We build small production machines for electronics plants, and need a bowl-fed machine that straightens, cuts and bends the leads of TO220 power semiconductors. Our customers receive these parts loose and form them by hand or on slow hand presses, which splays the leads and holds up soldering. One operator will fill the machine, set it and clear it from the front. Formed parts and offcuts must leave separately.

Each customer has its own lead form, so a setter must be able to move the cut and the bend without changing tools. The first job is three-lead parts, cut 10 mm from the body and bent square at 5.5 mm. The drive must also manage seven-lead parts with changed tools.

The parts are 10.2 mm wide and 4.5 mm thick, with a tab 1.3 mm thick, a tab hole of 3.6 to 3.9 mm, and leads 0.5 mm thick and up to 0.8 mm wide. The machine runs two shifts, indoors and dry. Plants have shop air at 6 bar on 6 mm hose. Nobody may reach moving tools.

We expect to build 12 a year. We have a general machine and sheet-metal shop with printing, welding and assembly, and regular suppliers for castings, forgings, mouldings, springs, heat treatment, coatings, electronics and catalogue parts.

| Need | Target or limit |
|---|---|
| Output | 100 parts a minute |
| One filling | 3 kg of loose parts |
| Width × depth × height | 1,500 × 750 × 1,550 mm |
| Mass | 300 kg |
| Supply | 230 V, 50 Hz, single phase, 300 W |
| Movement of cut and bend | 8 mm each, read to 0.05 mm |
| Reach to hazards | ISO 13857; guard locked while tools move |

The designer's answer:

**What 0.6 seconds allows**

At 100 parts a minute, each part has 0.6 s for moving, locating, holding and forming. Forming one part completely at a single place would put all the strokes into that time. I spread the work over four stations instead: straighten, cut, prebend and bend.

The first load to work out is the cut. Seven leads of 0.5 × 0.8 mm in copper at about 210 N/mm² need 7 × 0.4 × 210 = 588 N, taken as 600 N. Three leads need about 250 N.

**Fitting bowl and head into 750 mm**

The bowl stands high, so parts slide to the head by gravity. A low bowl would need a second vibrating track to lift or carry them.

With the head square to the stand, the depth from the bowl's front to the handwheel would be 274 + 642 = 916 mm. Turning outlet and head together by 30° brings everything within the table's 675 mm depth, and faces the tools toward the operator. The table's front is notched so that both chutes can drop past it.

The stand is sawn 40 mm aluminium profile, which needs no welding fixture for 12 machines a year. It carries a 10 mm aluminium table.

**A bowl that works at mains frequency**

Three magnets twist the bowl at 50 Hz on leaning leaf springs. At radius 175 mm, 0.2° of swing and a 20° lean lift it 0.22 mm. That is 2.2 g, so parts hop up the track.

Nine leaves, 2.5 mm thick and 94 mm free, are meant to tune the bowl to about 55 Hz empty and 53 Hz full. Their flatwise stress is 3 × 206,000 × 2.5 × 0.65 / 94² ≈ ±114 N/mm². The twist also bends them edgewise, which adds about 206,000 × 0.0012 × 25 / 94 ≈ 66 N/mm² at their corners. Their life on two shifts at some ±180 N/mm² must be tested. The magnets give up to 3 × 400 N × 0.115 m = 138 N m. Their 1.3 mm gap closes by 0.4 mm.

A 67 kg steel countermass on rubber buffers takes the reaction. It is a large share of the 300 kg, but a lighter base would swing more and shake the stand more.

The bowl is sand-cast A356 with 7 mm walls. A rolled bowl with a welded track would have to be trued by hand each time. The stepped shape widens upward, so with 1.5° of draft it leaves the sand, and the core repeats the track. Apart from its holes, only the seat, the skirt's bore and the outlet pads are machined.

**Letting only one pose through**

A selector narrows the track to single file, and an acetal wiper 5.3 mm above it turns back stacked parts. Two air jets drive the parts on.

The last gate is the outlet. Its lip leaves 3.2 mm of room at the edge and 2.2 mm further in, enough for a 1.3 mm tab but not for a 4.5 mm body. At a window the floor narrows to 3.8 mm. A correctly held part has its weight 2.5 mm from the lip and stays; any other has it at least 5.1 mm out and falls to the turn below.

The outlet ends 2 mm short of the fixed infeed. It swings 0.9 mm toward it, so 1.1 mm remains. The infeed's mouth is flared to catch the moving parts. Laminated shims and wide holes under the buffers allow alignment once the table has settled.

**Stepping and locating the parts**

Parts travel down a vertical T5 belt with a cleat every 20 mm. A straight line lets one camshaft beside it work every tool; a dial would spread the tools around a circle and need a drive path to each.

A six-slot Geneva wheel turns the 24-tooth pulley by 60°, exactly one pocket. The belt moves for 0.2 s and rests, locked, for 0.4 s. A servo would need its own timing and holding torque. A limiter in the pulley releases at 1.5 N m, or 1.5 / 0.0191 ≈ 79 N of belt pull, and trips a switch.

The belt only brings a part near its place. A sprung 3.55 mm pin enters the tab hole, and can yield 5 mm if it misses. Polyurethane pads then hold the leads against a hardened anvil. The clamps are closed at 65° of the cycle, and the cutter reaches the leads at about 81°. All tools, clamps and pins are back by 232°, inside the belt's 240° rest.

**One motor for all the tools**

Air cylinders were the main alternative. At 6 bar, 600 N needs a 36 mm bore. The next standard size, 40 mm, leaves no room for its wall where two such cylinders stand 40 mm apart. Cams also fix the order of the moves.

Each tool has a cam, a roller lever and a slide with an 8 mm stroke. The cutting cam rises over 70°, so the slide moves at most 4 × π / 1.22 = 10.3 mm per radian, and 600 N asks up to 6.2 N m, before springs and friction. A 50° rise would ask 8.6 N m, almost the slip clutch's 9 N m setting. The 90 W motor with 14:1 worm gearing gives about 6 N m continuously at 100 rpm and can peak higher. Mitre gears drive the camshaft one to one.

At the roller, 600 N becomes 600 × 106 / 69 ≈ 920 N before the cam's pressure angle. The levers' 16 mm hardened rod therefore has a support beside every lever. Each slide's spring starts at about 1.86 N/mm × 11 mm ≈ 20 N, and returns slide, punch and lever.

**Moving a cut without changing a tool**

Each tool sits in a 36 mm high carrier on two 16 mm posts. A micrometer head moves it through 10 mm, and a slit clamp locks it. Punch and die move together, so changing the lead length does not change the blade gap. The slide's nose runs on the die and keeps that gap at 0.03 to 0.06 mm.

Bending takes two strokes over the same form of die, with a 1 mm edge radius.

**Making twelve a year**

- The head's base, tool plate and gear wall are laser-cut steel; the bearing seats and feet of the two uprights are machined afterwards. The dowel holes that join them to the base are reamed through both pieces once they are aligned.
- Cams are milled from 16MnCr5, case-hardened and ground in the bore. One long key carries all six, so their timing lies in their profiles.
- Punches and dies are O1 tool steel, hardened at their working ends; their seats, sliding faces and cutting edges are ground.
- Housings are folded sheet, and the shroud is spun.
- The offcut duct bends round the lower tools, so it is printed in PA12.
- Bearings, belt, gears, gearmotor, magnets, micrometers and controls, except the interface board, are bought.

**Guarding, wiring and service**

A hinged acrylic guard covers the tools. A spring shoots the lock's bolt through a steel tongue on the guard, and only current draws it back: the operator holds the halt button down, and 1 s after the stop the guard can be opened. A lock held by a magnet would let go in a power cut, while the brake is still stopping the head, for about 0.1 s. Without power, the setter opens the lock with a tool. The safety relay itself cuts the inverter's torque, the brake supply and the feeder contactor. Parts leave through a tunnel 20 mm high whose end is 150 mm from the belt; offcuts leave through a long tube.

The head is built and timed by hand before its housing goes on. The bowl drive follows, then bowl, outlet alignment, cables and hoses. With the brake released, a smooth rear handwheel turns the head for setting. A side door gives access for greasing, and the lid lifts off for belt tensioning.

**Check against the brief**

- **Output: missed.** The head makes 100 strokes a minute, but the feeder may not fill them. I estimate a climb of 55 to 90 mm/s and that 20 to 25% of parts pass the gate in one round. At 55 mm/s, even a full file gives only 55 / 10.2 × 60 × 0.25 ≈ 81 a minute. Before release the track therefore needs a step ahead of the outlet that turns wrongly lying parts, so that more than 100 × 10.2 / 60 / 55 ≈ 31% pass if all climb crosswise, or 100 × 29 / 60 / 55 ≈ 88% if all climb lengthwise and take 29 mm each. Its shape has to be found by trial, and it may add jams; the model doesn't have it yet.
- **Filling: to be tested at 3 kg.** A natural frequency 6% lower than planned would put the full bowl at 50 Hz, on resonance. The empty bowl may reach only 0.18° of swing. Tuning and stroke must be checked on each machine, and corrected with thicker or thinner leaves.
- **Size: met**, at about 1,330 × 675 × 1,376 mm of the 1,500 × 750 × 1,550 mm allowed, conduit and air fittings included.
- **Mass: met by estimate**, at 245 to 267 kg against 300 kg; to be weighed.
- **Supply: voltage and frequency met; 300 W to be measured.** The motor's 90 W and the controls' 24 V × 1.7 A = 41 W leave 169 W for losses and three magnets of 120 VA each, whose real power the maker must state before release. Shop air: met, with a 6 mm union and a regulator from 6 bar to the jets' 2 bar.
- **Lead setting: met; square bend: missed.** The tools have 10 mm of movement and 0.01 mm graduations. At the outer end of that movement the lever's nose bears only 0.8 mm from the slide's edge; within the 8 mm asked for it can keep 2 mm or more. Pin play of 0.05 to 0.35 mm in the tab hole will scatter lengths more than the micrometer does. The bend angle needs a trial: the die's face is square, so the leads spring back short of square, and die and punch must be reshaped to overbend them.
- **Seven leads: to be tested.** With springs and friction, the cut exceeds the motor's continuous torque for a moment, and the straightening punch needs another comb. The cut's full torque must first be worked out against the clutch's 9 N m.
- **Safety: guard locking met; reach distances to be checked on the first machine.** ISO 13857 asks 120 mm behind the tunnel's 20 mm, which has 150 mm, and 200 mm behind the offcut tube's 22 × 37 mm, which is 235 mm long. The brake stops the head in about 0.1 s. The lock gets no current until 1 s after a stop, and none in a power cut, so it stays shut while the tools move. The handwheel turns while the head runs, so it has no handle.
- **Separate exits: met**, with the offcut chute ending over the tray and the parts chute beyond the tray's right edge.
- **Work from the front: missed in part.** Bowl, micrometers and panel face the operator, but handwheel and brake release are behind the head. They must be brought forward, or the buyer asked whether setting from behind will do.

The straightening punch closes 0.2 mm tighter than the leads' thickness, so its force depends on the give of lever and carrier and must be measured. Lip, wiper and selector must be set by trial, and dense flow may jam at the rib's entry. Noise from the open bowl is unmeasured. The plate is bored for six stations, but the offcut duct crosses one spare and no cam reaches the other.

design.py (build123d, millimetres) builds the pieces and their assembly, and ends with product, the parts list, where each made piece names the folder of its shop programs. Part 1 of 6:

FILE: design.py
"""Bowl-fed automat that straightens, cuts and bends the leads of TO220 power semiconductors, 100 a minute."""

import math
from collections import defaultdict
from contextlib import contextmanager
from functools import cache, wraps

from build123d import *


X, Y, Z = Vector(1, 0, 0), Vector(0, 1, 0), Vector(0, 0, 1)
CUT = Mode.SUBTRACT


def sin(a):
    return math.sin(math.radians(a))


def cos(a):
    return math.cos(math.radians(a))


def tan(a):
    return math.tan(math.radians(a))


def polar(r, angle, z=0):
    return Vector(r * cos(angle), r * sin(angle), z)


def point(frame, p):
    return (frame * Pos(Vector(p))).position


def heading(frame, v):
    return point(frame, v) - frame.position


def axes(at, z_dir, x_dir=None):
    return Plane(Vector(at), x_dir=x_dir, z_dir=z_dir).location


# ---- Screws, ISO metric coarse
PITCH = {3: 0.5, 4: 0.7, 5: 0.8, 6: 1, 8: 1.25, 10: 1.5, 12: 1.75}
CLEARANCE = {3: 3.4, 4: 4.5, 5: 5.5, 6: 6.6, 8: 9, 10: 11, 12: 13.5}
CAP_HEAD = {3: 5.5, 4: 7, 5: 8.5, 6: 10, 8: 13, 10: 16, 12: 18}
BUTTON_HEAD = {3: 5.7, 4: 7.6, 5: 9.5, 6: 10.5, 8: 14}
COUNTERBORE = {4: 8, 5: 10, 6: 11, 8: 14}
HEX_KEY = {3: 2.5, 4: 3, 5: 4, 6: 5, 8: 6, 10: 8, 12: 10}
SUNK_HEAD = 2.24  # diameters, ISO 10642
PRESS, PLAY = 0.03, 0.04  # on the shaft's diameter
SEAT = 0.01  # a bearing's seat is so much under size: K7
BEARINGS = {"608": (8, 22, 7, 12.2), "6002": (15, 32, 9, 20.4), "6004": (20, 42, 12, 27)}  # bore, outside, width, inner ring

# ---- Stand: 40 x 40 profile with 8 mm slots
PROFILE, SLOT, LIP, CORE = 40, 8.2, 4.5, 6.8
HALF = PROFILE / 2
SLOT_SIDE = [(HALF + 1, SLOT / 2), (HALF - LIP, SLOT / 2), (HALF - LIP, 10), (13, 10), (7.7, 4.5)]
STAND_WIDTH, STAND_DEPTH, FOOT_HEIGHT, LEG_LENGTH = 1200, 600, 40, 580
LEG_X, LEG_Y = STAND_WIDTH / 2 - HALF, STAND_DEPTH / 2 - HALF
RAIL_LEVELS = (180, FOOT_HEIGHT + LEG_LENGTH - HALF)
LONG_RAIL, SIDE_RAIL = STAND_WIDTH - 2 * PROFILE, STAND_DEPTH - 2 * PROFILE
DIAGONAL_ANGLE, DIAGONAL_START = 48, -262
DIAGONAL = (LEG_Y - HALF - DIAGONAL_START) / sin(DIAGONAL_ANGLE)
MITRE_CORE, MITRE_GRIP = 15, 20  # from a mitre to where its screw crosses the core, and to its head
TABLE_THICK = 10
TABLE_TOP = FOOT_HEIGHT + LEG_LENGTH + TABLE_THICK
TABLE_OUTLINE = [(-620, -315, 5), (-325, -315, 30), (-88, 95, 10), (575, -315, 30), (620, -315, 5), (620, 360, 5), (-620, 360, 5)]
TABLE_SIDE_SCREWS, TABLE_REAR_SCREWS, TABLE_DIAGONAL_SCREW = (-235, 200), (-480, 0, 480), 380
TABLE_CABLE_HOLE, TABLE_AIR, TABLE_EARTH = (-530, -145), (-550, -168), (-266, -182)
DUCT_X, DUCT_Y, DUCT_LENGTH, DUCT_SCREWS = -430, 270, 340, (40, 300)
EARTH_POINT_AT = 62  # along the right upper diagonal

# ---- Feeder: origin on the table, under the bowl's axis
FEEDER = Pos(-420, -27, TABLE_TOP)
POST_LENGTH = 250
POSTS = [polar(180, 35 + 90 * k) for k in range(4)]
PLATFORM_D, PLATFORM_THICK = 450, 25
BUFFER_D, BUFFER_HEIGHT = 50, 30
BUFFERS = [polar(190, 110 + 120 * k) for k in range(3)]
SHIM, FEEDER_SHIFT = 3, 6  # the outlet is lined up under load, when table and buffers have settled
MASS_Z = POST_LENGTH + PLATFORM_THICK + SHIM + BUFFER_HEIGHT
MASS_D, MASS_THICK, MASS_BORE = 475.2, 50, 90
MASS_EARTHS = [polar(215, angle) for angle in (200, 182)]  # from the supply, and on to the shroud
MASS_BOLTS = [polar(75, 45 + 90 * k) for k in range(4)]
DRIVE_HEIGHT = 155  # between countermass and carrier
DRIVE_Z = MASS_Z + MASS_THICK + DRIVE_HEIGHT / 2
SECTORS = (30, 150, 270)  # a spring pack at each, a magnet half way between
# Nine leaves tune the bowl to 55 Hz, and to 53 Hz when it is full: just over the mains.
SPRING_RADIUS, SPRING_LEAN, BOWL_STROKE = 175, 20, 0.2  # the bowl lifts 0.22, with 2.2 g: the parts hop, and climb 90 mm/s
LEAF_SCREWS = (-13, 13)
LEAF_WIDTH, LEAF_THICK, LEAF_HOLES, LEAF_GRIP, LEAVES, LEAF_GAP, LEAF_CLAMP = 50, 2.5, 119, 25, 3, 1, 8
PACK_THICK = LEAVES * LEAF_THICK + (LEAVES - 1) * LEAF_GAP
BLOCK_LENGTH, BLOCK_TOE, BLOCK_SCREW_Y, BLOCK_SCREW_X = 68, 16, 56, 14
MAGNET_RADIUS, MAGNET_LENGTH, MAGNET_WIDTH, ARMATURE_THICK, AIR_GAP, JACK_GAP = 115, 58, 70, 16, 1.3, 2
BRACKET_THICK, BRACKET_FOOT, BRACKET_HEIGHT, BRACKET_SCREW_Y, MOUNT_X, JACK_Z = 12, 42, 108, 29, 22, 18
ARMATURE_FACE = -22
CARRIER_D, CARRIER_THICK = 416, 20
CARRIER_Z = MASS_Z + MASS_THICK + DRIVE_HEIGHT
SHROUD_D, SHROUD_HEIGHT, SHROUD_WALL, SHROUD_CORNER, SHROUD_OPENING, SHROUD_Z = 480, 207, 2, 14, 438, 305
SHROUD_SCREWS, SHROUD_SCREW_Z = (78, 198, 318), 328
SHROUD_EARTH_ANGLE, SHROUD_EARTH_Z = 165, 400
ELBOW_ANGLE, ELBOW_Z, ELBOW_SCREWS = 209, 443, 38
NAME_PLATE, NAME_PLATE_ANGLE, NAME_PLATE_Z = (88, 30, 0.5), 297, 422
CONTROLLER, CONTROLLER_AT = (100, 110, 228), Vector(18, -140, POST_LENGTH)  # its top front edge
CONTROLLER_SCREWS = [Vector(0, y, 0) for y in (25, 85)]
CONTROLLER_KNOB, CONTROLLER_LAMP, CONTROLLER_ROCKER = (6, -124), (7, -32), (8, -60)
CONTROLLER_TRIMMERS = [(6 + x, z) for x in (-20, 20) for z in (-146, -180)]
REGULATOR_Z = 154

# ---- Bowl: origin on its seat. The spiral is made of half turns about two centres.
BOWL = FEEDER * Pos(0, 0, CARRIER_Z + CARRIER_THICK)
BOWL_RADIUS, TRACK_WIDTH, TRACK_RISE, BOWL_WALL, BOWL_DRAFT, DRAFT_Z = 215, 28, 66, 7, 1.5, 70
FIRST_LEDGE, RIM_HEIGHT, SKIRT, FLOOR_RISE, SEAT_RADIUS, BOSS_RADIUS = 29, 46, 19, 18, 190, 28
TOP_LEDGE = FIRST_LEDGE + 1.5 * TRACK_RISE
BOWL_TOP, BOSS_TOP = TOP_LEDGE + RIM_HEIGHT, BOWL_WALL + FLOOR_RISE + 2
HEAD_ANGLE = 30
OUTLET_ANGLE, OUTLET_FLOOR, OUTLET_BASE, OUTLET_SEAT = 90 - HEAD_ANGLE, 120, 7.8, 110
# The track rises out of the floor at its full width, leans toward the wall, and ends with a step down to the outlet
TRACK_START, RAMP_RADIUS, TRACK_BANK, TRACK_END, TRACK_DROP = 161, 193.5, 2, 110, 2
REAR_CENTRE = TRACK_WIDTH / 2
# Turns of the track: centre, outer radius, from and to (clockwise), height of its underside at each
TURNS = [
    (REAR_CENTRE, BOWL_RADIUS + 0.5 * TRACK_WIDTH, TRACK_START, 0, FIRST_LEDGE - TRACK_RISE * TRACK_START / 360, FIRST_LEDGE),
    (0, BOWL_RADIUS + TRACK_WIDTH, 360, 180, FIRST_LEDGE, FIRST_LEDGE + TRACK_RISE / 2),
    (REAR_CENTRE, BOWL_RADIUS + 1.5 * TRACK_WIDTH, 180, 0, FIRST_LEDGE + TRACK_RISE / 2, FIRST_LEDGE + TRACK_RISE),
    (0, BOWL_RADIUS + 2 * TRACK_WIDTH, 360, 180, FIRST_LEDGE + TRACK_RISE, TOP_LEDGE),
    (REAR_CENTRE, BOWL_RADIUS + 2.5 * TRACK_WIDTH, 180, TRACK_END, TOP_LEDGE, OUTLET_FLOOR + TRACK_DROP - BOWL_WALL),
]
SKIRT_SCREWS, SKIRT_SCREW_Z = range(25, 360, 60), -9

# Outlet: origin on its floor, in the face of its lip, where the lip's arc ends. The arc closes in on the bowl's axis at 5 degrees, so that the parts press on it.
# Only a TO220 that lies across the lane on its back gets its tab under the lip. The nose swings one that comes tab first into that pose.
# At the window the floor is 3.8 wide: that part's weight lies 2.5 from the lip, any other's 5.1 or more, and it drops on the turn below.
OUTLET = Rot(0, 0, -HEAD_ANGLE) * Pos(-22, 254, OUTLET_FLOOR)
LIP_RADIUS, OUTLET_START, OUTLET_BACK, OUTLET_FRONT, ENTRY_WIDTH = 262, -206, -21, 18, 27
NOSE, NOSE_DEPTH, WINDOW, WINDOW_LEDGE = (-161, -158), 4.5, (-76, 0, 35), 3.8
TAB_DEPTH, TAB_ROOM, STRIP_SETBACK, STRIP_THICK, COVER_THICK = 7.2, 2.2, 3.5, 1, 3
GAUGE, BODY_ROOM, SHAKING_ROOM, RIB_HEIGHT = (70, 90, 95), 9.8, 10.8, 1.5  # lip and rib hold the plastic body, 9.2 long; the leads pass over the rib
TONGUE_LENGTH, TONGUE_THICK, OUTLET_PADS, OUTLET_PAD_D, OUTLET_SCREW_LINE = 180, 10, (-100, 22, 165), 16, -14
OUTLET_COVER_SCREWS, OUTLET_BLOCK_SCREWS = (-195, -125, -40, 60, 140, 200, 285), (218, 253)


def on_outlet(along, before):
    """So far along the lip, and so far before its face: (x, y)."""
    return (along, -before) if along >= 0 else tuple(polar(LIP_RADIUS - before, 90 - math.degrees(along / LIP_RADIUS)) - Y * LIP_RADIUS)[:2]


def outlet_screws(stations, z):
    return [Vector(*on_outlet(along, OUTLET_SCREW_LINE), z) for along in stations]


def wall_radius(nominal, z):
    return nominal + (z - DRAFT_Z) * tan(BOWL_DRAFT)


def on_wall(band, angle, z):
    """A place on the near side of the bowl: x square to the wall, outward."""
    return Rot(0, 0, angle) * Pos(wall_radius(BOWL_RADIUS + band * TRACK_WIDTH, z), 0, z) * Rot(0, BOWL_DRAFT, 0)


FRONT_JET, SIDE_JET, JET_SCREWS = on_wall(2, 248, 150), on_wall(2, 197, 155), (-6, 6)
JET_REACH, JET_HEAD, FRONT_JET_TOP, SIDE_JET_TOP = 20, 14, 32, 44
PIPE_DROP = {"Front": 36, "Side": 44}  # to 9 over the track
WIPER, WIPER_SCREW_Y, GATE, GATE_SCREW_Y = on_wall(2, 291, 126), 22, on_wall(1, 293, 73), 34
GATE_SIZE = (84, 50, 1)
TRACK_SCREW = on_wall(1, 205, 84)

# ---- Head: origin on the table, in the face of the tool plate, under the plane on which the tabs slide
# Tooled for a TO220, 10.2 wide and 4.5 thick: tab 1.3, body from y = -32.3 to -41.5, leads 0.5 thick and 2.4 over the tab's back, to y = -55
TAB_Y, PIN_Y, LIP_Y = -26, -29, -32
OUTLET_TO_BELT, OUTLET_Y = 523, -29.5
HEAD = BOWL * OUTLET * Pos(OUTLET_TO_BELT, -OUTLET_Y, -OUTLET_FLOOR - CARRIER_THICK - CARRIER_Z)
LEFT, RIGHT, HEAD_TOP, HEAD_REAR = -208, 156, 435, 316
BASE_THICK, PLATE_THICK, WALL_Y, WALL_THICK, WALL_LEFT, WALL_RIGHT = 15, 20, 120, 15, -140, 70  # inside
# The offcut tube fills its opening; the parts leave by a tunnel 20 high, whose end is 150 from the belt (ISO 13857)
OFFCUT_OPENING, PARTS_OPENING = (-98, -49.5, -90, -48, 3), (-12, 28, -62.5, -21.5, 6)
HEAD_EARTHS = {"supply": (135, 150), "housing": (135, 180), "door": (-185, 150), "lid": (-185, 180)}
HOUSING_EARTH, DOOR_EARTH, LID_EARTH = (180, 70), (150, 100), (-170, 180)
BASE_SCREWS = [(x, y) for x in (-180, 128) for y in (60, 290)]
PLATE_BOLTS = [(x, z) for x in (-160, 135) for z in (50, 395)]
PLATE_FEET, WALL_FEET, PLATE_DOWELS, WALL_DOWELS = (-170, -90, 70, 130), (-115, -15, 50), (-140, 100), (-90, 25)
SHEET = 2
HOUSING_PATH, HOUSING_BEND = [(RIGHT + SHEET, 0), (RIGHT + SHEET, HEAD_REAR + SHEET), (LEFT - SHEET, HEAD_REAR + SHEET), (LEFT - SHEET, 0)], 3
COVER_SCREW_Z, COVER_SCREW_X = (110, 410), (-150, 100)
DOOR, DOOR_LAP = (50, 260, 65, 380), 20  # the opening in the left side, to grease cams, gears and Geneva pin
DOOR_SCREWS = [(y, z) for y in (DOOR[0] - DOOR_LAP / 2, DOOR[1] + DOOR_LAP / 2) for z in (DOOR[2] + DOOR_LAP, DOOR[3] - DOOR_LAP)]
LID_SCREWS, PANE_SCREWS, HOLDER_SCREWS = (-120, 50), (-165, 135), (-42, 22)
CABLE_PORT, LID_GLAND, SIDE_GLAND, BASE_CABLE_HOLE = (100, 110), (-165, 40), (250, 32), (108, 48)

# Belt: T5, 720 long, a cleat every 20 mm; one sixth of a turn is one pocket
BELT_PITCH, PULLEY_TEETH, POCKET_PITCH, BELT_WIDTH, BELT_Y, BELT_BACK, CLEAT = 5, 24, 20, 10, -41.5, 1, 5
PULLEY_R = 18.7
PULLEY_X, MAIN_Z, IDLER_Z, IDLER_TRAVEL = 25.5, 100, 400, 4.5
IDLER_SEAT = -BELT_Y - BELT_WIDTH / 2 - 7
STATIONS = [150 + 40 * k for k in range(6)]
FITTED = {"Straightening": STATIONS[5], "Cutting": STATIONS[4], "Prebending": STATIONS[2], "Bending": STATIONS[1]}  # the scrap duct passes the free one
RAIL_WIDTH, RAIL_FRONT, RAIL_BOTTOM, RAIL_KNEE, RAIL_TIP, INFEED_LEAN = 12, -44, 105, 376, 32, 15
RAIL_SCREWS, BACKING_X, BACKING_FRONT, BACKING_ENDS, BACKING_SCREWS = (130, 250, 370), 15, -42, (126, 374), (138, 250, 362)
# JEDEC TO-220AB has the leads' top at 2.4 to 3.53: all pass under the anvil, and the part floats on its pin until they lie on it.
ANVIL_X, TAB_SLOT, ANVIL_SCREWS, LEAD_IN, RAIL_DOWELS = 3.6, 2.6, (170, 210, 290, 330), 8, (160, 340)
TAB_WALL_Y, RIB_END = -25, 6  # between infeed and backing rail a wall guides the tab, and the infeed's rib the body
JAM_SWITCH, JAM_SCREWS, JAM_CABLE_X = (41, 71, 7), (55, 66), 108  # beside the ring of the torque limiter
# The queue stands on a cleat, 7 up the leaning lane from the knee. While the belt takes the first part, a foot holds the second.
FOOT, FOOT_GAP, FOOT_FRONT, HOOK_THICK, HOOK_ARM, HOOK_END, HOOK_POST, HOOK_SCREWS = (19.4, 25.4), 0.55, -30.5, 6, (392, 402), -0.3, 14.5, (369, 381)

# Six-slot Geneva drive: the belt moves for 120 degrees and rests for 240
GENEVA_SLOTS, GENEVA_CENTRES, GENEVA_PIN, LOCK_R, GENEVA_Y, GENEVA_THICK, CRANK_ANGLE = 6, 80, 8, 31, 24, 8, 63
CRANK_R = GENEVA_CENTRES * sin(180 / GENEVA_SLOTS)
WHEEL_R = math.hypot(GENEVA_CENTRES * cos(180 / GENEVA_SLOTS), GENEVA_PIN / 2)
MAIN_X = PULLEY_X - GENEVA_CENTRES
SHAFT_D, KEY, KEY_TOP, KEY_Y, KEY_LENGTH = 17, 5, 10.5, 30, 36  # DIN 6885 A 5 x 5
MITRE_MODULE, MITRE_TEETH, MITRE_FACE, MITRE_BACK = 2.5, 20, 11, 40
CLUTCH_Y, CLUTCH_LENGTH, CLUTCH_BORE, MOTOR_Y, MOTOR_PLATE = 140, 50, 14, 195, 12
MOTOR_SCREWS = [polar(32.5, 45 + 90 * k) for k in range(4)]
MOTOR_FEET = (-35, 35)
HANDWHEEL_Y, BRAKE_LEVER = 324, (30, 215)  # behind the housing, to turn the head over with the guard open

# Camshaft and levers
CAM_Y, CAM_BASE, CAM_THICK, CAM_BORE, CAM_HUB, CAM_KEY, CAM_KEY_TOP, CAM_LIFT_Z = 85, 24, 8, 22, 36, 6, 13.5, 4.5  # DIN 6885 A 6 x 6
CAM = Vector(MAIN_X, CAM_Y)
SHELF_THICK, LOWER_SHELF, UPPER_SHELF, SHELF_LEFT, SHELF_RIGHT, SHELF_SCREWS = 15, 165, 380, -135, -18, (-78, -30)
PIVOT, PIVOT_D, LEVER_THICK, LEVER_PITCH, ROLLER_D, ROLLER_ARM, NOSE_R, PUSH_X = Vector(-115, 35), 16, 8, 20, 24, 69, 7, -96
PIVOT_PLAY, BUSH_D, SHELF_DOWEL, ROLLER_PIN_D = 0.03, 20, -62, 7
ROLLER_WIDTH, ROLLER_HEAD_D, ROLLER_HEAD = 10, 18, 1.5  # support roller STO 8; the lever and the pin's head guide its outer ring
SUPPORT_LEVELS, SUPPORT_SCREWS = (210, 270, 330), (-146, -78)
LEVER_WINDOW = (-134, -90, 140, 366)
CYCLE_SWITCH_Z, CYCLE_SWITCH_LENGTH, FLAG_THICK = 400.5, 35, 5
_span = (CAM - PIVOT).length
ROLLER_ANGLE = math.degrees(math.atan2(CAM.Y - PIVOT.Y, CAM.X - PIVOT.X) + math.acos((ROLLER_ARM**2 + _span**2 - (CAM_BASE + ROLLER_D / 2) ** 2) / (2 * ROLLER_ARM * _span)))
TOOL_NOSE_Y, CLAMP_Y, PIN_LEVEL, CLAMP_LEVEL = -71, -39.5, 290, 250
TOOL_STROKE, PIN_STROKE, CLAMP_STROKE, BACK_PLAY = 8, 6, 3, 0.5
# Timing, in degrees of the camshaft: level, nose, stroke, start of the rise, rise (and fall), dwell
TIMING = {
    "Bending": (FITTED["Bending"], TOOL_NOSE_Y, TOOL_STROKE, 87, 50, 6),
    "Prebending": (FITTED["Prebending"], TOOL_NOSE_Y, TOOL_STROKE, 72, 50, 6),
    "Clamp": (CLAMP_LEVEL, CLAMP_Y, CLAMP_STROKE, 30, 35, 105),
    "Pin": (PIN_LEVEL, PIN_Y, PIN_STROKE, 2, 45, 140),
    "Cutting": (FITTED["Cutting"], TOOL_NOSE_Y, TOOL_STROKE, 40, 70, 6),  # a slow rise: seven leads, 600 N, ask 6 N m
    "Straightening": (FITTED["Straightening"], TOOL_NOSE_Y, TOOL_STROKE, 42, 50, 6),
}
CAM_STACK = (FITTED["Bending"] + CAM_LIFT_Z, FITTED["Straightening"] + CAM_LIFT_Z + LEVER_PITCH)
CAM_KEY_LENGTH = 160
BAR_BACK, BAR_FACE, BAR_ENDS, GUIDE_D, GUIDE_LENGTH, GUIDE_OFFSET = -51.5, -28, (138, 362), 6, 40, 40
# A bar's springs stand evenly about its lever, and the screw that guides it stands next to the lever, so that the bar doesn't cock
BAR_SPRINGS = {"pin": [PIN_LEVEL + k * GUIDE_OFFSET for k in (-1, 1)], "clamp": [CLAMP_LEVEL + k * GUIDE_OFFSET for k in (-2, 2)]}
BAR_GUIDES = {"pin": BAR_SPRINGS["pin"], "clamp": [CLAMP_LEVEL - GUIDE_OFFSET, *BAR_SPRINGS["clamp"]]}
PIN_BAR, FINGER, PAD, PAD_GAP = 11, 12, 3, 0.1
PIN_D = 3.55  # for the 3.6 to 3.9 tab hole of a TO220
PIN_SEAT, PIN_HEAD, PIN_PLUG, PIN_YIELD = 3, 1.5, 6, 5  # a pin floats in its bar, and yields to a tab that it misses

# Tool unit: origin in its rear face, at its station
UNIT_Y, UNIT_TRAVEL, UNIT_LEFT, UNIT_RIGHT, UNIT_THICK, UNIT_HEIGHT = -45.5, (-9.5, 0.5), -80, 132, 28, 36
SETTING = {"Straightening": 0, "Cutting": -4, "Prebending": 0, "Bending": 0}  # the leads are cut at 10 from the body, and bent at 5.5
UNIT_POSTS, UNIT_POST_D, MICROMETER_X, MICROMETER_PITCH, DOG_ANGLE = (64, 116), 16, 90, 0.5, 37
SLIT_RELIEF, SLIT_HINGE = 6, 4  # the clamp's slit runs on past the post, and leaves its jaw a hinge
NOTCH_LEFT, NOTCH_RIGHT, NOTCH_DEPTH, SLIDE_HEIGHT, SLIDE_THICK, SLIDE_END = -30, 26, 16, 16, 14, 8
SLIDE_PLAY = 0.03  # at each face; the nose runs on the die, which so sets the gap of the blade
SPRING_Y, SPRING_SEAT, SPRING_END = -22, 15, 36  # the bore in the slide keeps its spring straight
PUNCH_DEPTH, PUNCH_HEIGHT, PUNCH_SCREWS, HEEL_GAP = NOTCH_DEPTH + SLIDE_PLAY, 14, (-24, -14), 0.3
COVER_SCREWS, DIE_SCREW_X, UNIT_SCREW_Z, SLIDE_COVER, SLIDE_COVER_END = (-70, -40), 18, 13, 3, 52
CUT_EDGE, BEND_EDGE, BEND_RADIUS, BLADE_GAP, LEAD_THICK, DIE_RELIEF = -2, -1.5, 1, 0.06, 0.5, -10.5
DIE_RAMP, DIE_RAMP_LENGTH = 2.5, 10  # takes bent leads in
COMB, COMB_HEIGHT, COMB_DEPTH, LEAD_PITCH = (-10, -6), 1.4, 2.1, 2.54
# Scrap duct: height, middle and clear size of each section, from the cutting die round the lower units to the offcut chute
SCRAP_DUCT = [(-18, 4, -8, 18, 12), (-60, 4, -49, 16, 16), (-145, 4, -49, 16, 16), (-252, -32, -19.5, 16, 16)]
SCRAP_WALL, SCRAP_FLANGE, SCRAP_SCREWS = 2, 4, [(32, -8), (46, -8)]

# Infeed: an open metal track, a bend of 75 degrees and a leaning lane from the outlet down to the belt
INFEED_R, INFEED_FLOOR, INFEED_LIP, FUNNEL, FLARE, FLARE_LENGTH = 190, 10, (2, 6), 1.5, 4, 35  # the mouth takes the shaking outlet
INFEED_FRONT, INFEED_SEAM, INFEED_BACK, RIB_Y = -46, -20.5, -14.5, LIP_Y - BODY_ROOM
INFEED_Z = CARRIER_Z + CARRIER_THICK + OUTLET_FLOOR - INFEED_R
INFEED_X = -(INFEED_Z + INFEED_R * sin(INFEED_LEAN) - RAIL_KNEE) * tan(INFEED_LEAN) - INFEED_R * cos(INFEED_LEAN)
OUTLET_LENGTH = round(OUTLET_TO_BELT + INFEED_X - 2)
PANE = 6
HOLDER_Z, HOLDER_THICK, EAR_SCREWS = HEAD_TOP + PANE, 18, (-40, 3)
SENSOR_ROD, SENSOR_ROD_D, SENSOR_CLAMP_Z, SENSOR_PIVOT_X, SENSOR_ARM, SENSOR_ARM_ANGLE = Vector(-58, -4), 10, 547, 11, 50, 55

# Guard
GUARD_LEFT, GUARD_FRONT, GUARD_REAR, GUARD_BOTTOM, GUARD_TOP, GUARD_SWING = -182, -130, -6, 17, HEAD_TOP - 2, 70
GUARD_PATH = [(GUARD_LEFT, GUARD_REAR), (GUARD_LEFT, GUARD_FRONT), (RIGHT, GUARD_FRONT), (RIGHT, GUARD_REAR)]
HINGE, HINGE_LEVELS, HINGE_SCREW_Z, HINGE_FIXED_X, HINGE_MOVING_Y = Vector(-187, -5), (85, 365), (-16, 16), -12, -18
TAB_X, TAB_SCREWS, CATCH_SCREWS, SWITCH_X, SWITCH_SCREWS, CATCH_Y = 46, (26, 38), (66, 98), 138, [(-10, 12), (10, 52)], -120
TONGUE_X, GUARD_KNOB_Z = SWITCH_X - 4, 4

# Chutes: x down the slope, z up from the floor
CHUTE_SHEET, CHUTE_SLOPE, CHUTE_WALL = 1.5, 49, 26
PARTS_CHUTE = axes((-30, -42, -6), (sin(CHUTE_SLOPE), 0, cos(CHUTE_SLOPE)), (cos(CHUTE_SLOPE), 0, -sin(CHUTE_SLOPE)))
PARTS_CHUTE_SIZE, PARTS_CHUTE_SCREWS, CHUTE_EAR, HOOD_LENGTH = (335, 50), [(60, 29), (88, 29)], 36, 70
TUNNEL_HEIGHT, TUNNEL_END, CHUTE_BLOCK_SCREWS = 20, 108, [(40, -54), (40, -30)]
OFFCUT_CHUTE = axes((-32.5, -69, 55), (-sin(CHUTE_SLOPE), 0, cos(CHUTE_SLOPE)), (-cos(CHUTE_SLOPE), 0, -sin(CHUTE_SLOPE)))
OFFCUT_TUBE, OFFCUT_LENGTH, OFFCUT_CHUTE_SCREWS, OFFCUT_SPACER = (40, 25), 235, [(16, 0), (38, 0)], 49  # its origin is the middle of its mouth

# Tray
HANGER_X, HANGER_Y, HANGER_LENGTH = (-245, 160), 20, 190
TRAY_Z = -TABLE_THICK - HANGER_LENGTH
TRAY_ARM_X, TRAY_FRONT, TRAY_THICK, TRAY_SCREW_Y, END_CAP = (-208, 42), -170, 5, -140, 4
CROSS_RAIL = HANGER_X[1] - HANGER_X[0] - PROFILE
TRAY_ARM = HANGER_Y + HALF - TRAY_FRONT - END_CAP
DIVIDER_AT, DIVIDER_SCREWS = Vector(-90, -128, TRAY_Z), (-18, 18)

# ---- Control box: origin on the table, at its left front edge
BOX_X = 163
BOX = HEAD * Pos(BOX_X, 0, 0)
BOX_WIDTH, BOX_DEPTH, BOX_HEIGHT, PANEL_BOTTOM, PANEL_THICK = 208, 230, 395, 36, 3
CASE_PATH = [(0, PANEL_BOTTOM + 15), (0, 0), (BOX_DEPTH, 0), (BOX_DEPTH, BOX_HEIGHT), (0, BOX_HEIGHT), (0, BOX_HEIGHT - 18)]
BOX_SCREWS = [(x, y) for x in (25, 183) for y in (30, 150)]
PANEL_SCREWS = [(x, z) for x in (14, 194) for z in (44, 384)]
COUNTER, STOP_BUTTON, SPEED_KNOB, MAINS_SWITCH, HOUR_METER = (68, 335), (156, 191), (54, 254), (56, 189), (114, 145)
LAMPS = {"Red lamp": [(117, 356), (174, 279)], "White lamp": [(171, 342)], "Green lamp": [(117, 281)], "Yellow lamp": [(91, 207)]}
BUTTONS = {"Start button": (117, 254), "Halt button": (175, 254), "Jog button": (90, 175)}
PILOTS = [(123, 327), (146, 304)]
RATING_PLATE, RATING_PLATE_AT = (116, 67, 0.5), (113, 95)
DIN_LEVELS, DIN_LENGTH, DIN_SCREWS = (320, 200), 190, (-88, 88)  # inside
BOARD, BOARD_AT, BOARD_STANDOFF = (110, 70, 1.6), (125, 90), 8
BOARD_TERMINALS = {"Supply": (-36, -30), "Brake": (-22, -30), "Feeder": (-8, -30), "Cycle": (9, -30), "Queue": (29, -30), "Controller": (0, 30), "Interlock": (-30, 30)}
BOARD_HOLES = [(x, y) for x in (-50, 50) for y in (-30, 30)]
BOX_TABLE_EARTH = (70, 170)
EARTH_BAR, EARTH_BAR_STUDS, EARTH_WAYS = (16, 108), (-40, 40), range(-28, 29, 8)
CLINCH_NUT, CLINCH_STUD, CLINCH_STANDOFF, LUG = 5.4, 4, 4.2, 1.5
MAINS_INLET, INLET_CUTOUT, BOX_FLOOR_HOLE, CASE_EARTH, PANEL_EARTH = (35, 50), (27.5, 20), (120, 130), (35, 100), (66, 95)  # IEC 60320 C14


# ---------------------------------------------------------------- Features

HOLES = []  # every hole as it is drawn, for the machines' programs and the lists of threads


def piece(make):
    """Builds a piece once, and keeps the list of its holes with it."""

    @cache
    @wraps(make)
    def once(*sizes):
        first = len(HOLES)
        part = make(*sizes)
        once.holes = HOLES[first:]
        return part

    return once


def outline(*corners):
    """A face through corners (x, y), or (x, y, radius) where it is rounded."""
    face = Face(Wire.make_polygon([tuple(c[:2]) for c in corners]))
    for x, y, *radius in corners:
        if radius:
            face = face.fillet_2d(radius[0], [face.vertices().sort_by_distance((x, y, 0))[0]])
    return face


def rectangle(x0, x1, y0, y1, *radius):
    return outline((x0, y0, *radius), (x1, y0, *radius), (x1, y1, *radius), (x0, y1, *radius))


def folded(path, thick, radius):
    """The section of a sheet that lies to the left of path, with that inner radius at each bend."""
    points = [Vector(*p) for p in path]
    lefts = [Z.cross(b - a).normalized() for a, b in zip(points, points[1:])]
    near, far = [], []
    for p, a, b in zip(points, [lefts[0], *lefts], [*lefts, lefts[-1]]):
        q, turn = p + (a + b) * (thick / (1 + a.dot(b))), round(a.cross(b).Z, 6)
        near.append((p.X, p.Y, radius + thick * (turn > 0)) if turn else (p.X, p.Y))
        far.append((q.X, q.Y, radius + thick * (turn < 0)) if turn else (q.X, q.Y))
    return outline(*near, *far[::-1])


def along_x(sketch, x0, x1, mode=Mode.ADD):
    """Extrudes a sketch in y and z."""
    extrude(Plane.YZ.offset(x0) * sketch, x1 - x0, dir=X, mode=mode)


def along_y(sketch, y0, y1, mode=Mode.ADD):
    """Extrudes a sketch in x and z."""
    extrude(Plane.XZ.offset(-y0) * sketch, y1 - y0, dir=Y, mode=mode)


def along_z(sketch, z0, z1, mode=Mode.ADD):
    extrude(Plane.XY.offset(z0) * sketch, z1 - z0, dir=Z, mode=mode)


def block(x0, x1, y0, y1, z0, z1, mode=Mode.ADD):
    with Locations(((x0 + x1) / 2, (y0 + y1) / 2, (z0 + z1) / 2)):
        Box(abs(x1 - x0), abs(y1 - y0), abs(z1 - z0), mode=mode)


def rod(at, way, d, length, mode=Mode.ADD):
    with Locations(axes(at, way)):
        Cylinder(d / 2, length, align=(Align.CENTER, Align.CENTER, Align.MIN), mode=mode)


def turned(*corners, mode=Mode.ADD):
    """Revolves corners (radius, z) about z."""
    revolve(Plane.XZ * outline(*corners), Axis.Z, mode=mode)


def shaft(start, *steps, lead=0.5):
    """Steps (diameter, up to z) along z, each outer edge with a lead-in."""
    corners, z, sizes = [(0, start)], start, [0, *(d for d, _ in steps), 0]
    for (d, end), before, after in zip(steps, sizes, sizes[2:]):
        corners += [(d / 2 - lead, z), (d / 2, z + lead)] if d - before > 3 * lead else [(d / 2, z)]
        corners += [(d / 2, end - lead), (d / 2 - lead, end)] if d - after > 3 * lead else [(d / 2, end)]
        z = end
    turned(*corners, (0, z))


def hexagon(across, z0, z1, mode=Mode.ADD):
    along_z(outline(*[tuple(polar(across / 2 / cos(30), 60 * k))[:2] for k in range(6)]), z0, z1, mode)


def sink_holes(hole, spots):
    """Takes one kind of hole out of the piece, at each spot."""
    r, depth, tip = hole["d"] / 2, hole["depth"], 1 / tan(59)
    if hole["head"]:
        mouth = [(hole["head"][0] / 2, 0), (hole["head"][0] / 2, hole["head"][1]), (r, hole["head"][1] + max(hole["sink"] / 2 - r, 0))]
    else:
        mouth = [(hole["sink"] / 2, 0), (r, hole["sink"] / 2 - r)] if hole["sink"] else [(r, 0)]
    core, deeper = hole["core"] / 2, depth + hole["beyond"]
    floor = [(0, depth)] if not hole["blind"] else [(core, depth), (core, deeper), (0, deeper + core * tip)] if hole["beyond"] else [(0, depth + r * tip)]
    tool = Solid.revolve(Plane.XZ * outline((0, 0), *mouth, (r, depth), *floor), 360, Axis.Z)
    with Locations(*[axes(p, hole["way"]) for p in spots]):
        add(tool, mode=CUT)


def drilled(spots, way, d, depth, blind=False, sink=0, head=None, kind="drilled", core=0, beyond=0, pitch=0):
    hole = dict(way=Vector(way).normalized(), d=d, depth=depth, blind=blind, sink=sink, head=head, kind=kind, core=core or d, beyond=beyond, pitch=pitch)
    HOLES.extend(dict(hole, at=Vector(p)) for p in spots)
    sink_holes(hole, spots)


def tapped(spots, way, m, depth, blind=True, pitch=0):
    pitch = pitch or PITCH[m]
    drilled(spots, way, m, depth, blind, kind="tapped", core=math.ceil(round((m - pitch) * 10, 3)) / 10, beyond=2.5 * pitch, pitch=pitch)


def reamed(spots, way, d, depth, blind=False, beyond=0):
    drilled(spots, way, d, depth, blind, sink=d + 0.8, kind="reamed", core=round(d - 0.2, 1), beyond=beyond)


def bored(spots, way, d, depth):
    """A flat-bottomed seat with a lead-in."""
    drilled(spots, way, d, depth, sink=d + 1, kind="bored")


def screw_holes(spots, way, m, depth, head=None):
    """Clearance holes; head: "sunk" for a countersunk screw, or the depth of a counterbore."""
    drilled(spots, way, CLEARANCE[m], depth, sink=SUNK_HEAD * m * (head == "sunk"), head=(COUNTERBORE[m], head) if head not in (None, "sunk") else None)


def keyway(width, top, z0, z1):
    """Through a hub, toward +x; the key keeps 0.3 over its back."""
    drawn = dict(kind="keyway", width=width, top=top + 0.3, ends=(z0, z1))
    HOLES.append(drawn)
    broach(drawn)


def broach(way):
    block(0, way["top"], -way["width"] / 2, way["width"] / 2, *way["ends"], CUT)


def key_shape(width, length, z0):
    with BuildSketch() as slot:
        with Locations((0, z0 + length / 2)):
            SlotOverall(length, width, rotation=90)
    return slot.sketch


def keyseat(width, top, z0, length):
    """In a shaft along z, toward +x."""
    along_x(key_shape(width, length, z0), top - width, top + 2, CUT)


def flat(spots, z=0):
    return [Vector(p[0], p[1], z) for p in map(tuple, spots)]


def upright(spots, y=0):
    return [Vector(x, y, z) for x, z in spots]


# ---------------------------------------------------------------- Stand and tray


@cache
def profile():
    with BuildSketch() as section:
        RectangleRounded(PROFILE, PROFILE, 3)
        with PolarLocations(0, 4):
            Polygon(*[(x, -y) for x, y in SLOT_SIDE[::-1]], *SLOT_SIDE, align=None, mode=CUT)
        Circle(CORE / 2, mode=CUT)
        with GridLocations(30, 30, 2, 2):
            Circle(2.5, mode=CUT)
    return section.sketch


def tapped_length(length, start=True, end=True):
    """A length of profile along z, its core tapped M8."""
    along_z(profile(), 0, length)
    if start:
        tapped([(0, 0, 0)], Z, 8, 25)
    if end:
        tapped([(0, 0, length)], -Z, 8, 25)


@piece
def make_leg():
    with BuildPart() as leg:
        tapped_length(LEG_LENGTH, end=False)
        # The key reaches the rails' screws through these holes.
        drilled([(HALF, 0, z - FOOT_HEIGHT) for z in RAIL_LEVELS], -X, 7, PROFILE)
        drilled([(0, HALF, z - FOOT_HEIGHT) for z in RAIL_LEVELS], -Y, 7, PROFILE)
    return leg.part


@piece
def make_long_rail():
    with BuildPart() as rail:
        tapped_length(LONG_RAIL)
    return rail.part


@piece
def make_side_rail():
    with BuildPart() as rail:
        tapped_length(SIDE_RAIL)
    return rail.part


def mitres():
    """For each end of a diagonal: where its screw crosses the core, and the way out through the mitre."""
    a = DIAGONAL_ANGLE
    return [(Z * (MITRE_CORE / cos(a)), Vector(-sin(a), 0, -cos(a))), (Z * (DIAGONAL - MITRE_CORE / sin(a)), Vector(-cos(a), 0, sin(a)))]


@piece
def make_diagonal():
    with BuildPart() as diagonal:
        along_z(profile(), -PROFILE, DIAGONAL + PROFILE)
        for core, way in mitres():
            split(bisect_by=Plane(core + way * MITRE_CORE, z_dir=-way))
        access, run = 12, 36 + MITRE_CORE
        for core, way in mitres():
            drilled([core + way * (MITRE_CORE - run)], way, CLEARANCE[5], run, sink=access, head=(access, run - MITRE_GRIP - (access - 5 * SUNK_HEAD) / 2))
    return diagonal.part


@piece
def make_post():
    with BuildPart() as post:
        tapped_length(POST_LENGTH)
    return post.part


@piece
def make_hanger():
    with BuildPart() as hanger:
        tapped_length(HANGER_LENGTH, start=False)
        drilled([(HALF, 0, HALF)], -X, 7, PROFILE)
    return hanger.part


@piece
def make_cross_rail():
    with BuildPart() as rail:
        tapped_length(CROSS_RAIL)
    return rail.part


@piece
def make_tray_arm():
    with BuildPart() as arm:
        along_z(profile(), 0, TRAY_ARM)
        screw_holes([(HALF, 0, TRAY_ARM - HALF)], -X, 8, PROFILE)
    return arm.part


def diagonal_place(side, level):
    a = DIAGONAL_ANGLE
    return axes((side * (LEG_X - HALF), DIAGONAL_START, level), (-side * cos(a), sin(a), 0), (-side * sin(a), -cos(a), 0))


TABLE_GLANDS = [TABLE_CABLE_HOLE, point(BOX, BOX_FLOOR_HOLE)]


def table_screws():
    sides = [(side * LEG_X, y) for side in (-1, 1) for y in TABLE_SIDE_SCREWS]
    return [*sides, *[(x, LEG_Y) for x in TABLE_REAR_SCREWS], *[point(diagonal_place(side, 0), Z * TABLE_DIAGONAL_SCREW) for side in (-1, 1)]]


@piece
def make_table():
    with BuildPart() as table:
        along_z(outline(*TABLE_OUTLINE), -TABLE_THICK, 0)
        along_z(Pos(0, 0, -TABLE_TOP) * HEAD * rectangle(-36, 64, -40, -15, 5), -TABLE_THICK, 0, CUT)  # the parts chute passes
        drilled(flat([point(HEAD, BASE_CABLE_HOLE)]), -Z, 16, TABLE_THICK)
        tapped(flat(TABLE_GLANDS), -Z, 16, TABLE_THICK, blind=False, pitch=1.5)
        tapped(flat([TABLE_AIR]), -Z, 12, TABLE_THICK, blind=False, pitch=1)
        screw_holes(flat([*table_screws(), *[point(HEAD, (x, HANGER_Y)) for x in HANGER_X]]), -Z, 8, TABLE_THICK, "sunk")
        screw_holes(flat([point(FEEDER, p) for p in POSTS], -TABLE_THICK), Z, 8, TABLE_THICK, "sunk")
        tapped(flat([*[point(HEAD, p) for p in BASE_SCREWS], *[point(BOX, p) for p in BOX_SCREWS]]), -Z, 6, TABLE_THICK, blind=False)
        tapped(flat([TABLE_EARTH]), -Z, 8, TABLE_THICK, blind=False)
        tapped(flat([*[(DUCT_X + x, DUCT_Y) for x in DUCT_SCREWS], point(BOX, BOX_TABLE_EARTH)]), -Z, 4, TABLE_THICK, blind=False)
    return table.part


@piece
def make_tray():
    with BuildPart() as tray:
        along_z(rectangle(TRAY_ARM_X[0] - HALF, TRAY_ARM_X[1] + HALF, TRAY_FRONT, HANGER_Y + HALF, 3), -TRAY_THICK, 0)
        screw_holes([(x, HANGER_Y, 0) for x in TRAY_ARM_X], -Z, 8, TRAY_THICK)
        screw_holes([(x, TRAY_SCREW_Y, 0) for x in TRAY_ARM_X], -Z, 5, TRAY_THICK, "sunk")
        screw_holes([(DIVIDER_AT.X, DIVIDER_AT.Y + y, 0) for y in DIVIDER_SCREWS], -Z, 5, TRAY_THICK)
    return tray.part


@piece
def make_divider():
    """Keeps the offcut box under its chute."""
    with BuildPart() as divider:
        along_x(outline((-30, 0), (30, 0), (30, 168, 3), (-30, 135, 3)), -6, 6)
        tapped([(0, y, 0) for y in DIVIDER_SCREWS], Z, 5, 13)
    return divider.part


# ---------------------------------------------------------------- Feeder


def spring_place(sector):
    """The middle of a spring pack: z along the leaves, y through them."""
    return Rot(0, 0, sector) * Pos(SPRING_RADIUS, 0, 0) * Rot(-SPRING_LEAN, 0, 0)


BLOCK_FACE = point(Rot(-SPRING_LEAN, 0, 0), (0, PACK_THICK / 2, -LEAF_HOLES / 2))  # where the screw enters the lower block
BLOCK_HOLE_Z = DRIVE_HEIGHT / 2 + BLOCK_FACE.Z


def block_place(sector, upper):
    """Places round the middle of the drive; the upper parts are the lower ones turned over."""
    return Rot(0, 0, sector) * Pos(SPRING_RADIUS, 0, 0) * Rot(180 * upper, 0, 0) * Pos(0, BLOCK_FACE.Y - BLOCK_HOLE_Z * tan(SPRING_LEAN), -DRIVE_HEIGHT / 2)


def magnet_place(sector):
    """The armature's face; the magnet lies toward +y."""
    return Rot(0, 0, sector + 60) * Pos(MAGNET_RADIUS, ARMATURE_FACE, 0)


def bracket_place(sector, upper):
    back = ARMATURE_THICK if upper else AIR_GAP + MAGNET_LENGTH + JACK_GAP
    return magnet_place(sector) * Rot(180 * upper, 0, 0) * Pos(0, back, -DRIVE_HEIGHT / 2)


BLOCK_SCREWS = [Vector(x, BLOCK_SCREW_Y, 0) for x in (-BLOCK_SCREW_X, BLOCK_SCREW_X)]
BRACKET_SCREWS = [Vector(x, BRACKET_SCREW_Y, 0) for x in (-MOUNT_X, MOUNT_X)]


def drive_screws(upper):
    return [point(place(s, upper), p) for s in SECTORS for place, spots in ((block_place, BLOCK_SCREWS), (bracket_place, BRACKET_SCREWS)) for p in spots]


@piece
def make_platform():
    with BuildPart() as platform:
        rod((0, 0, 0), Z, PLATFORM_D, PLATFORM_THICK)
        screw_holes(flat(POSTS, PLATFORM_THICK), -Z, 8, PLATFORM_THICK, head=10)
        drilled(flat(BUFFERS, PLATFORM_THICK), -Z, 8 + 2 * FEEDER_SHIFT, PLATFORM_THICK)
        screw_holes(flat([CONTROLLER_AT + p for p in CONTROLLER_SCREWS], PLATFORM_THICK), -Z, 6, PLATFORM_THICK)
    return platform.part


@piece
def make_countermass():
    with BuildPart() as mass:
        turned((MASS_BORE / 2, 0), (MASS_D / 2, 0), (MASS_D / 2, MASS_THICK), (MASS_BORE / 2, MASS_THICK))
        screw_holes(MASS_BOLTS, Z, 6, MASS_THICK)  # hold it for machining
        tapped(flat(drive_screws(False), MASS_THICK), -Z, 8, 22)
        tapped(BUFFERS, Z, 8, 16)
        tapped(flat(MASS_EARTHS, MASS_THICK), -Z, 4, 11)
        for angle in SHROUD_SCREWS:
            tapped([polar(MASS_D / 2, angle, SHROUD_SCREW_Z - MASS_Z)], -polar(1, angle), 5, 13)
    return mass.part


@piece
def make_spring_block():
    height = BLOCK_HOLE_Z + LEAF_GRIP / 2 * cos(SPRING_LEAN)
    with BuildPart() as wedge:
        side = outline((0, 0), (BLOCK_LENGTH, 0), (BLOCK_LENGTH, BLOCK_TOE), (44, BLOCK_TOE), (44, height), (height * tan(SPRING_LEAN), height))
        along_x(side, -LEAF_WIDTH / 2, LEAF_WIDTH / 2)
        screw_holes(flat(BLOCK_SCREWS, BLOCK_TOE), -Z, 8, BLOCK_TOE)
        tapped([(x, BLOCK_HOLE_Z * tan(SPRING_LEAN), BLOCK_HOLE_Z) for x in LEAF_SCREWS], (0, cos(SPRING_LEAN), -sin(SPRING_LEAN)), 10, 20)
    return wedge.part


def leaf_plate(length, thick, holes):
    along_z(rectangle(-LEAF_WIDTH / 2, LEAF_WIDTH / 2, -length / 2, length / 2, 2), 0, thick)
    drilled([(x, y, thick) for x in LEAF_SCREWS for y in holes], -Z, 10.5, thick)


@piece
def make_leaf_spring():
    with BuildPart() as leaf:
        leaf_plate(LEAF_HOLES + LEAF_GRIP, LEAF_THICK, (-LEAF_HOLES / 2, LEAF_HOLES / 2))
    return leaf.part


@piece
def make_leaf_spacer():
    with BuildPart() as spacer:
        leaf_plate(LEAF_GRIP, LEAF_GAP, (0,))
    return spacer.part


@piece
def make_leaf_clamp():
    with BuildPart() as clamp:
        leaf_plate(LEAF_GRIP, LEAF_CLAMP, (0,))
    return clamp.part


@piece
def make_coil_bracket():
    """Stands behind a magnet, or hangs behind an armature. Two jack screws set the air gap, two screws lock it."""
    t, middle = BRACKET_THICK, DRIVE_HEIGHT / 2
    with BuildPart() as bracket:
        along_x(outline((0, 0), (BRACKET_FOOT, 0), (BRACKET_FOOT, t), (t, t), (t, BRACKET_HEIGHT), (0, BRACKET_HEIGHT)), -MAGNET_WIDTH / 2, MAGNET_WIDTH / 2)
        screw_holes(flat(BRACKET_SCREWS, t), -Z, 8, t)
        screw_holes([(x, t, middle) for x in (-MOUNT_X, MOUNT_X)], -Y, 8, t)
        tapped([(0, t, middle + z) for z in (-JACK_Z, JACK_Z)], -Y, 6, t, blind=False)
    return bracket.part


@piece
def make_bowl_carrier():
    with BuildPart() as carrier:
        rod((0, 0, 0), Z, CARRIER_D - 0.2, CARRIER_THICK)
        tapped(flat(drive_screws(True)), Z, 8, CARRIER_THICK, blind=False)
        tapped([(0, 0, 0)], Z, 12, CARRIER_THICK, blind=False)
        for angle in SKIRT_SCREWS:
            tapped([polar(CARRIER_D / 2, angle, CARRIER_THICK + SKIRT_SCREW_Z)], -polar(1, angle), 5, 13)
    return carrier.part


@piece
def make_shroud():
    """Origin in its top; z points down, into the cup."""
    r = SHROUD_D / 2
    with BuildPart() as shroud:
        revolve(Plane.XZ * folded([(SHROUD_OPENING / 2, 0), (r, 0), (r, SHROUD_HEIGHT)], SHROUD_WALL, SHROUD_CORNER), Axis.Z)
        for angle in SHROUD_SCREWS:
            screw_holes([polar(r, -angle, SHROUD_Z + SHROUD_HEIGHT - SHROUD_SCREW_Z)], -polar(1, -angle), 5, 3)
        screw_holes([polar(r, -SHROUD_EARTH_ANGLE, SHROUD_Z + SHROUD_HEIGHT - SHROUD_EARTH_Z)], -polar(1, -SHROUD_EARTH_ANGLE), 4, 3)
        elbow, inward = polar(r, -ELBOW_ANGLE, SHROUD_Z + SHROUD_HEIGHT - ELBOW_Z), -polar(1, -ELBOW_ANGLE)
        drilled([elbow], inward, 16, 3)
        screw_holes([elbow + Z * z for z in (-ELBOW_SCREWS, ELBOW_SCREWS)], inward, 4, 3)
    return shroud.part


def rolled_plate(radius, width, height, thick):
    """A plate that lies on a drum of that radius; x points outward from its middle."""
    section = Pos(radius, 0, 0) * (Plane.XZ * rectangle(0, thick, -height / 2, height / 2))
    angle = math.degrees(width / radius)
    revolve(Pos(-radius, 0, 0) * Rot(0, 0, -angle / 2) * section, Axis((-radius, 0, 0), Z), angle)


@piece
def make_name_plate():
    with BuildPart() as plate:
        rolled_plate(SHROUD_D / 2, *NAME_PLATE)
    return plate.part


def bowl_cone(centre, radius, z0, z1):
    return Solid.make_cone(wall_radius(radius, z0), wall_radius(radius, z1), z1 - z0, Plane((centre, 0, z0)))


def over_ramp(centre, start, end, z0, z1, middle=0):
    """All that lies over a helical ramp, which climbs clockwise from the angle start to end; it is banked about the radius middle."""
    steps, bank = [k / 16 for k in range(17)], tan(TRACK_BANK) if middle else 0
    rims = [Edge.make_spline([X * centre + polar(r, start + (end - start) * f, z0 + (z1 - z0) * f + (middle - r) * bank) for f in steps], parameters=steps) for r in (150, 330)]
    return Solid.extrude(Face.make_surface_from_curves(*rims), Z * 260)


def bowl_turns(inset, top):
    """The stepped cone: its outside, or with inset the room within."""
    return [bowl_cone(c, r - inset, -SKIRT, top) & over_ramp(c, a0, a1, z0 + inset, z1 + inset, inset and r - inset - TRACK_WIDTH / 2) for c, r, a0, a1, z0, z1 in TURNS]

def bowl_outside(tongue_top):
    add(bowl_cone(0, BOWL_RADIUS, -SKIRT, BOWL_TOP + 2))
    for turn in bowl_turns(0, BOWL_TOP + 2):
        add(turn)
    # The shelf and the tongue that carry the outlet
    under = OUTLET_SEAT - BOWL_WALL
    add(bowl_cone(REAR_CENTRE, TURNS[-1][1], -SKIRT, BOWL_TOP + 2) & over_ramp(REAR_CENTRE, TRACK_END + 5, OUTLET_ANGLE, under, under))
    foot = OUTLET_SEAT - TONGUE_THICK - OUTLET_FLOOR
    tongue = [Wire.make_polygon([(30 - e, -30 - e, z), (TONGUE_LENGTH + e, -30 - e, z), (TONGUE_LENGTH + e, 28 + e, z), (30 - e, 28 + e, z)]) for z in (foot, tongue_top) for e in [(z - foot) * tan(BOWL_DRAFT)]]
    add(OUTLET * Solid.make_loft(tongue, ruled=True))
    turned((BOSS_RADIUS - 12, 0), (0, 0), (0, -SKIRT), (CARRIER_D / 2, -SKIRT), (CARRIER_D / 2, 0), (SEAT_RADIUS, 0), (BOSS_RADIUS - 10, FLOOR_RISE + 1), mode=CUT)


def bowl_envelope():
    """The bowl and all that lies over it, up to its top: what the moulder draws out of the sand."""
    with BuildPart() as envelope:
        bowl_outside(BOWL_TOP + 2 - OUTLET_FLOOR)
    return envelope.part


@cache
def bowl_casting(pad_stock=0):
    flare, rim, top = 30, FIRST_LEDGE + TRACK_RISE + RIM_HEIGHT, BOWL_TOP + 9
    inner, crown = BOWL_RADIUS - BOWL_WALL, BOWL_WALL + FLOOR_RISE
    # The floor is a shallow cone, so that the parts slide to the track.
    floor = outline((0, crown + 2), (BOSS_RADIUS - 4, crown + 2), (BOSS_RADIUS, crown), (SEAT_RADIUS, BOWL_WALL), (wall_radius(inner, BOWL_WALL), BOWL_WALL), (wall_radius(inner, top), top), (0, top))
    ramp = over_ramp(REAR_CENTRE, TRACK_START, 0, 0, 0) - bowl_cone(REAR_CENTRE, RAMP_RADIUS, -SKIRT, top + 1)
    first, *later = bowl_turns(BOWL_WALL, top)
    track_end = [tuple(point(OUTLET, on_outlet(OUTLET_START - 1.5, before)))[:2] for before in (100, -200)]
    with BuildPart() as bowl:
        bowl_outside(OUTLET_SEAT - OUTLET_FLOOR)
        for room in (Solid.revolve(Plane.XZ * floor, 360, Axis.Z) - ramp, first - bowl_cone(REAR_CENTRE, RAMP_RADIUS - 3, -SKIRT, top + 1), *later):
            add(room, mode=CUT)
        # The rim follows the track.
        add(over_ramp(0, 360, 180, rim, BOWL_TOP), mode=CUT)
        add(over_ramp(REAR_CENTRE, 180, TRACK_END, BOWL_TOP, BOWL_TOP - 12), mode=CUT)
        along_z(outline((REAR_CENTRE, 0), tuple(X * REAR_CENTRE + polar(480, flare))[:2], *track_end[::-1]), OUTLET_SEAT, top, CUT)
        add(over_ramp(REAR_CENTRE, flare, 0, OUTLET_SEAT, rim), mode=CUT)
        # The pads are milled parallel to the seat.
        height = OUTLET_FLOOR - OUTLET_BASE - OUTLET_SEAT + pad_stock
        with Locations(*[point(OUTLET, p) for p in outlet_screws(OUTLET_PADS, OUTLET_SEAT - OUTLET_FLOOR)]):
            Cone(OUTLET_PAD_D / 2, OUTLET_PAD_D / 2 - height * tan(3), height, align=(Align.CENTER, Align.CENTER, Align.MIN))
    return bowl.part


def wall_holes(place, spots):
    return [point(place, (0, y, z)) for y, z in spots], heading(place, -X)


@piece
def make_bowl():
    with BuildPart() as bowl:
        add(bowl_casting())
        screw_holes([(0, 0, BOSS_TOP)], -Z, 12, BOSS_TOP)
        for angle in SKIRT_SCREWS:
            screw_holes([polar(wall_radius(BOWL_RADIUS, SKIRT_SCREW_Z) + 0.2, angle, SKIRT_SCREW_Z)], -polar(1, angle), 5, 6, "sunk")
        for jet in (FRONT_JET, SIDE_JET):
            tapped(*wall_holes(jet, [(0, z) for z in JET_SCREWS]), 4, BOWL_WALL + 0.2, blind=False)
        drilled(*wall_holes(WIPER, [(y, 0) for y in (-WIPER_SCREW_Y, WIPER_SCREW_Y)]), 6.5, BOWL_WALL + 1.6)  # wide, to set the wiper
        drilled(*wall_holes(GATE, [(0, -10)]), 25, BOWL_WALL + 0.6)  # for emptying
        for side in (-1, 1):
            tapped(*wall_holes(gate_screw(side), [(0, 0)]), 3, BOWL_WALL + 0.2, blind=False)
        drilled(*wall_holes(TRACK_SCREW, [(0, 0)]), 8, BOWL_WALL + 0.2)  # wide, to set the selector
        tapped([point(OUTLET, p) for p in outlet_screws(OUTLET_PADS, -OUTLET_BASE)], -Z, 5, 13, blind=False)
    return bowl.part


GATE_RADIUS = wall_radius(BOWL_RADIUS + TRACK_WIDTH, GATE.position.Z)
WIPER_RADIUS = wall_radius(BOWL_RADIUS + 2 * TRACK_WIDTH, WIPER.position.Z)


def gate_screw(side, gate=GATE):
    return gate * Pos(-GATE_RADIUS, 0, 0) * Rot(0, 0, side * math.degrees(GATE_SCREW_Y / GATE_RADIUS)) * Pos(GATE_RADIUS, 0, 0)


@piece
def make_gate():
    with BuildPart() as gate:
        rolled_plate(GATE_RADIUS, *GATE_SIZE)
        for side in (-1, 1):
            screw_holes(*wall_holes(gate_screw(side, Pos()) * Pos(1, 0, 0), [(0, 0)]), 3, 1.2)
    return gate.part


@piece
def make_wiper_plate():
    with BuildPart() as plate:
        along_x(rectangle(-36, 36, -20, 5), -4, 3)
        rod((-WIPER_RADIUS, 0, -20), Z, 2 * WIPER_RADIUS, 25, CUT)
        screw_holes([(3, y, 0) for y in (-WIPER_SCREW_Y, WIPER_SCREW_Y)], -X, 4, 5)
    return plate.part


WIPER_ENDS, WIPER_SLOPE = (-34, 48), TRACK_RISE / (2 * math.pi * (WIPER_RADIUS - BOWL_WALL - TRACK_WIDTH / 2))
WIPER_FOOT = [(y, -6.6 - y * WIPER_SLOPE) for y in WIPER_ENDS]


@piece
def make_wiper():
    """Its foot climbs with the track, 5.3 over it: a part that rides on another, 5.8 high or more, is pushed back into the bowl."""
    (far, high), (near, low) = WIPER_FOOT
    with BuildPart() as wiper:
        along_z(outline((0, far), (0, near), (-13, near), (-23, 22), (-32, far)), low, 7)
        along_x(outline((far, high), (far, low), (near, low)), -40, 0, CUT)
        with Locations((-WIPER_RADIUS, 0, 0)):
            Cylinder(WIPER_RADIUS - BOWL_WALL, 30, mode=Mode.INTERSECT)
        tapped([(-BOWL_WALL, y, 0) for y in (-WIPER_SCREW_Y, WIPER_SCREW_Y)], -X, 4, 11.5)
    return wiper.part


SELECTOR_RADIUS, SELECTOR_LENGTH = wall_radius(BOWL_RADIUS + TRACK_WIDTH, TRACK_SCREW.position.Z), 60
TRACK_SLOPE = TRACK_RISE / (2 * math.pi * (SELECTOR_RADIUS - BOWL_WALL))
SELECTOR_FOOT = [(y, -19.3 - y * TRACK_SLOPE) for y in (-SELECTOR_LENGTH / 2, SELECTOR_LENGTH / 2)]


@piece
def make_selector():
    """Narrows the track to 14, and so to single file; a part with its heavy tab inward tips off."""
    radius, width, ((_, high), (half, low)) = SELECTOR_RADIUS, BOWL_WALL + TRACK_WIDTH / 2, SELECTOR_FOOT
    with BuildPart() as selector:
        along_z(outline((0, -half), (0, half), (-9.4, half), (-width, 0), (-width - 2, -half)), low, 7)
        with Locations((-radius, 0, 0)):
            Cylinder(radius - BOWL_WALL, 60, mode=Mode.INTERSECT)
        along_x(outline((-half, high), (-half, low), (half, low)), -30, 0, CUT)
        tapped([(-BOWL_WALL, 0, 0)], -X, 6, TRACK_WIDTH / 2 + 0.2, blind=False)
    return selector.part


def jet_post(side, top):
    along_y(side, -10, 10)
    screw_holes([(14, 0, z) for z in JET_SCREWS], -X, 4, 14, head=4)
    tapped([(-JET_REACH, 0, top)], -Z, 5, JET_HEAD, blind=False)
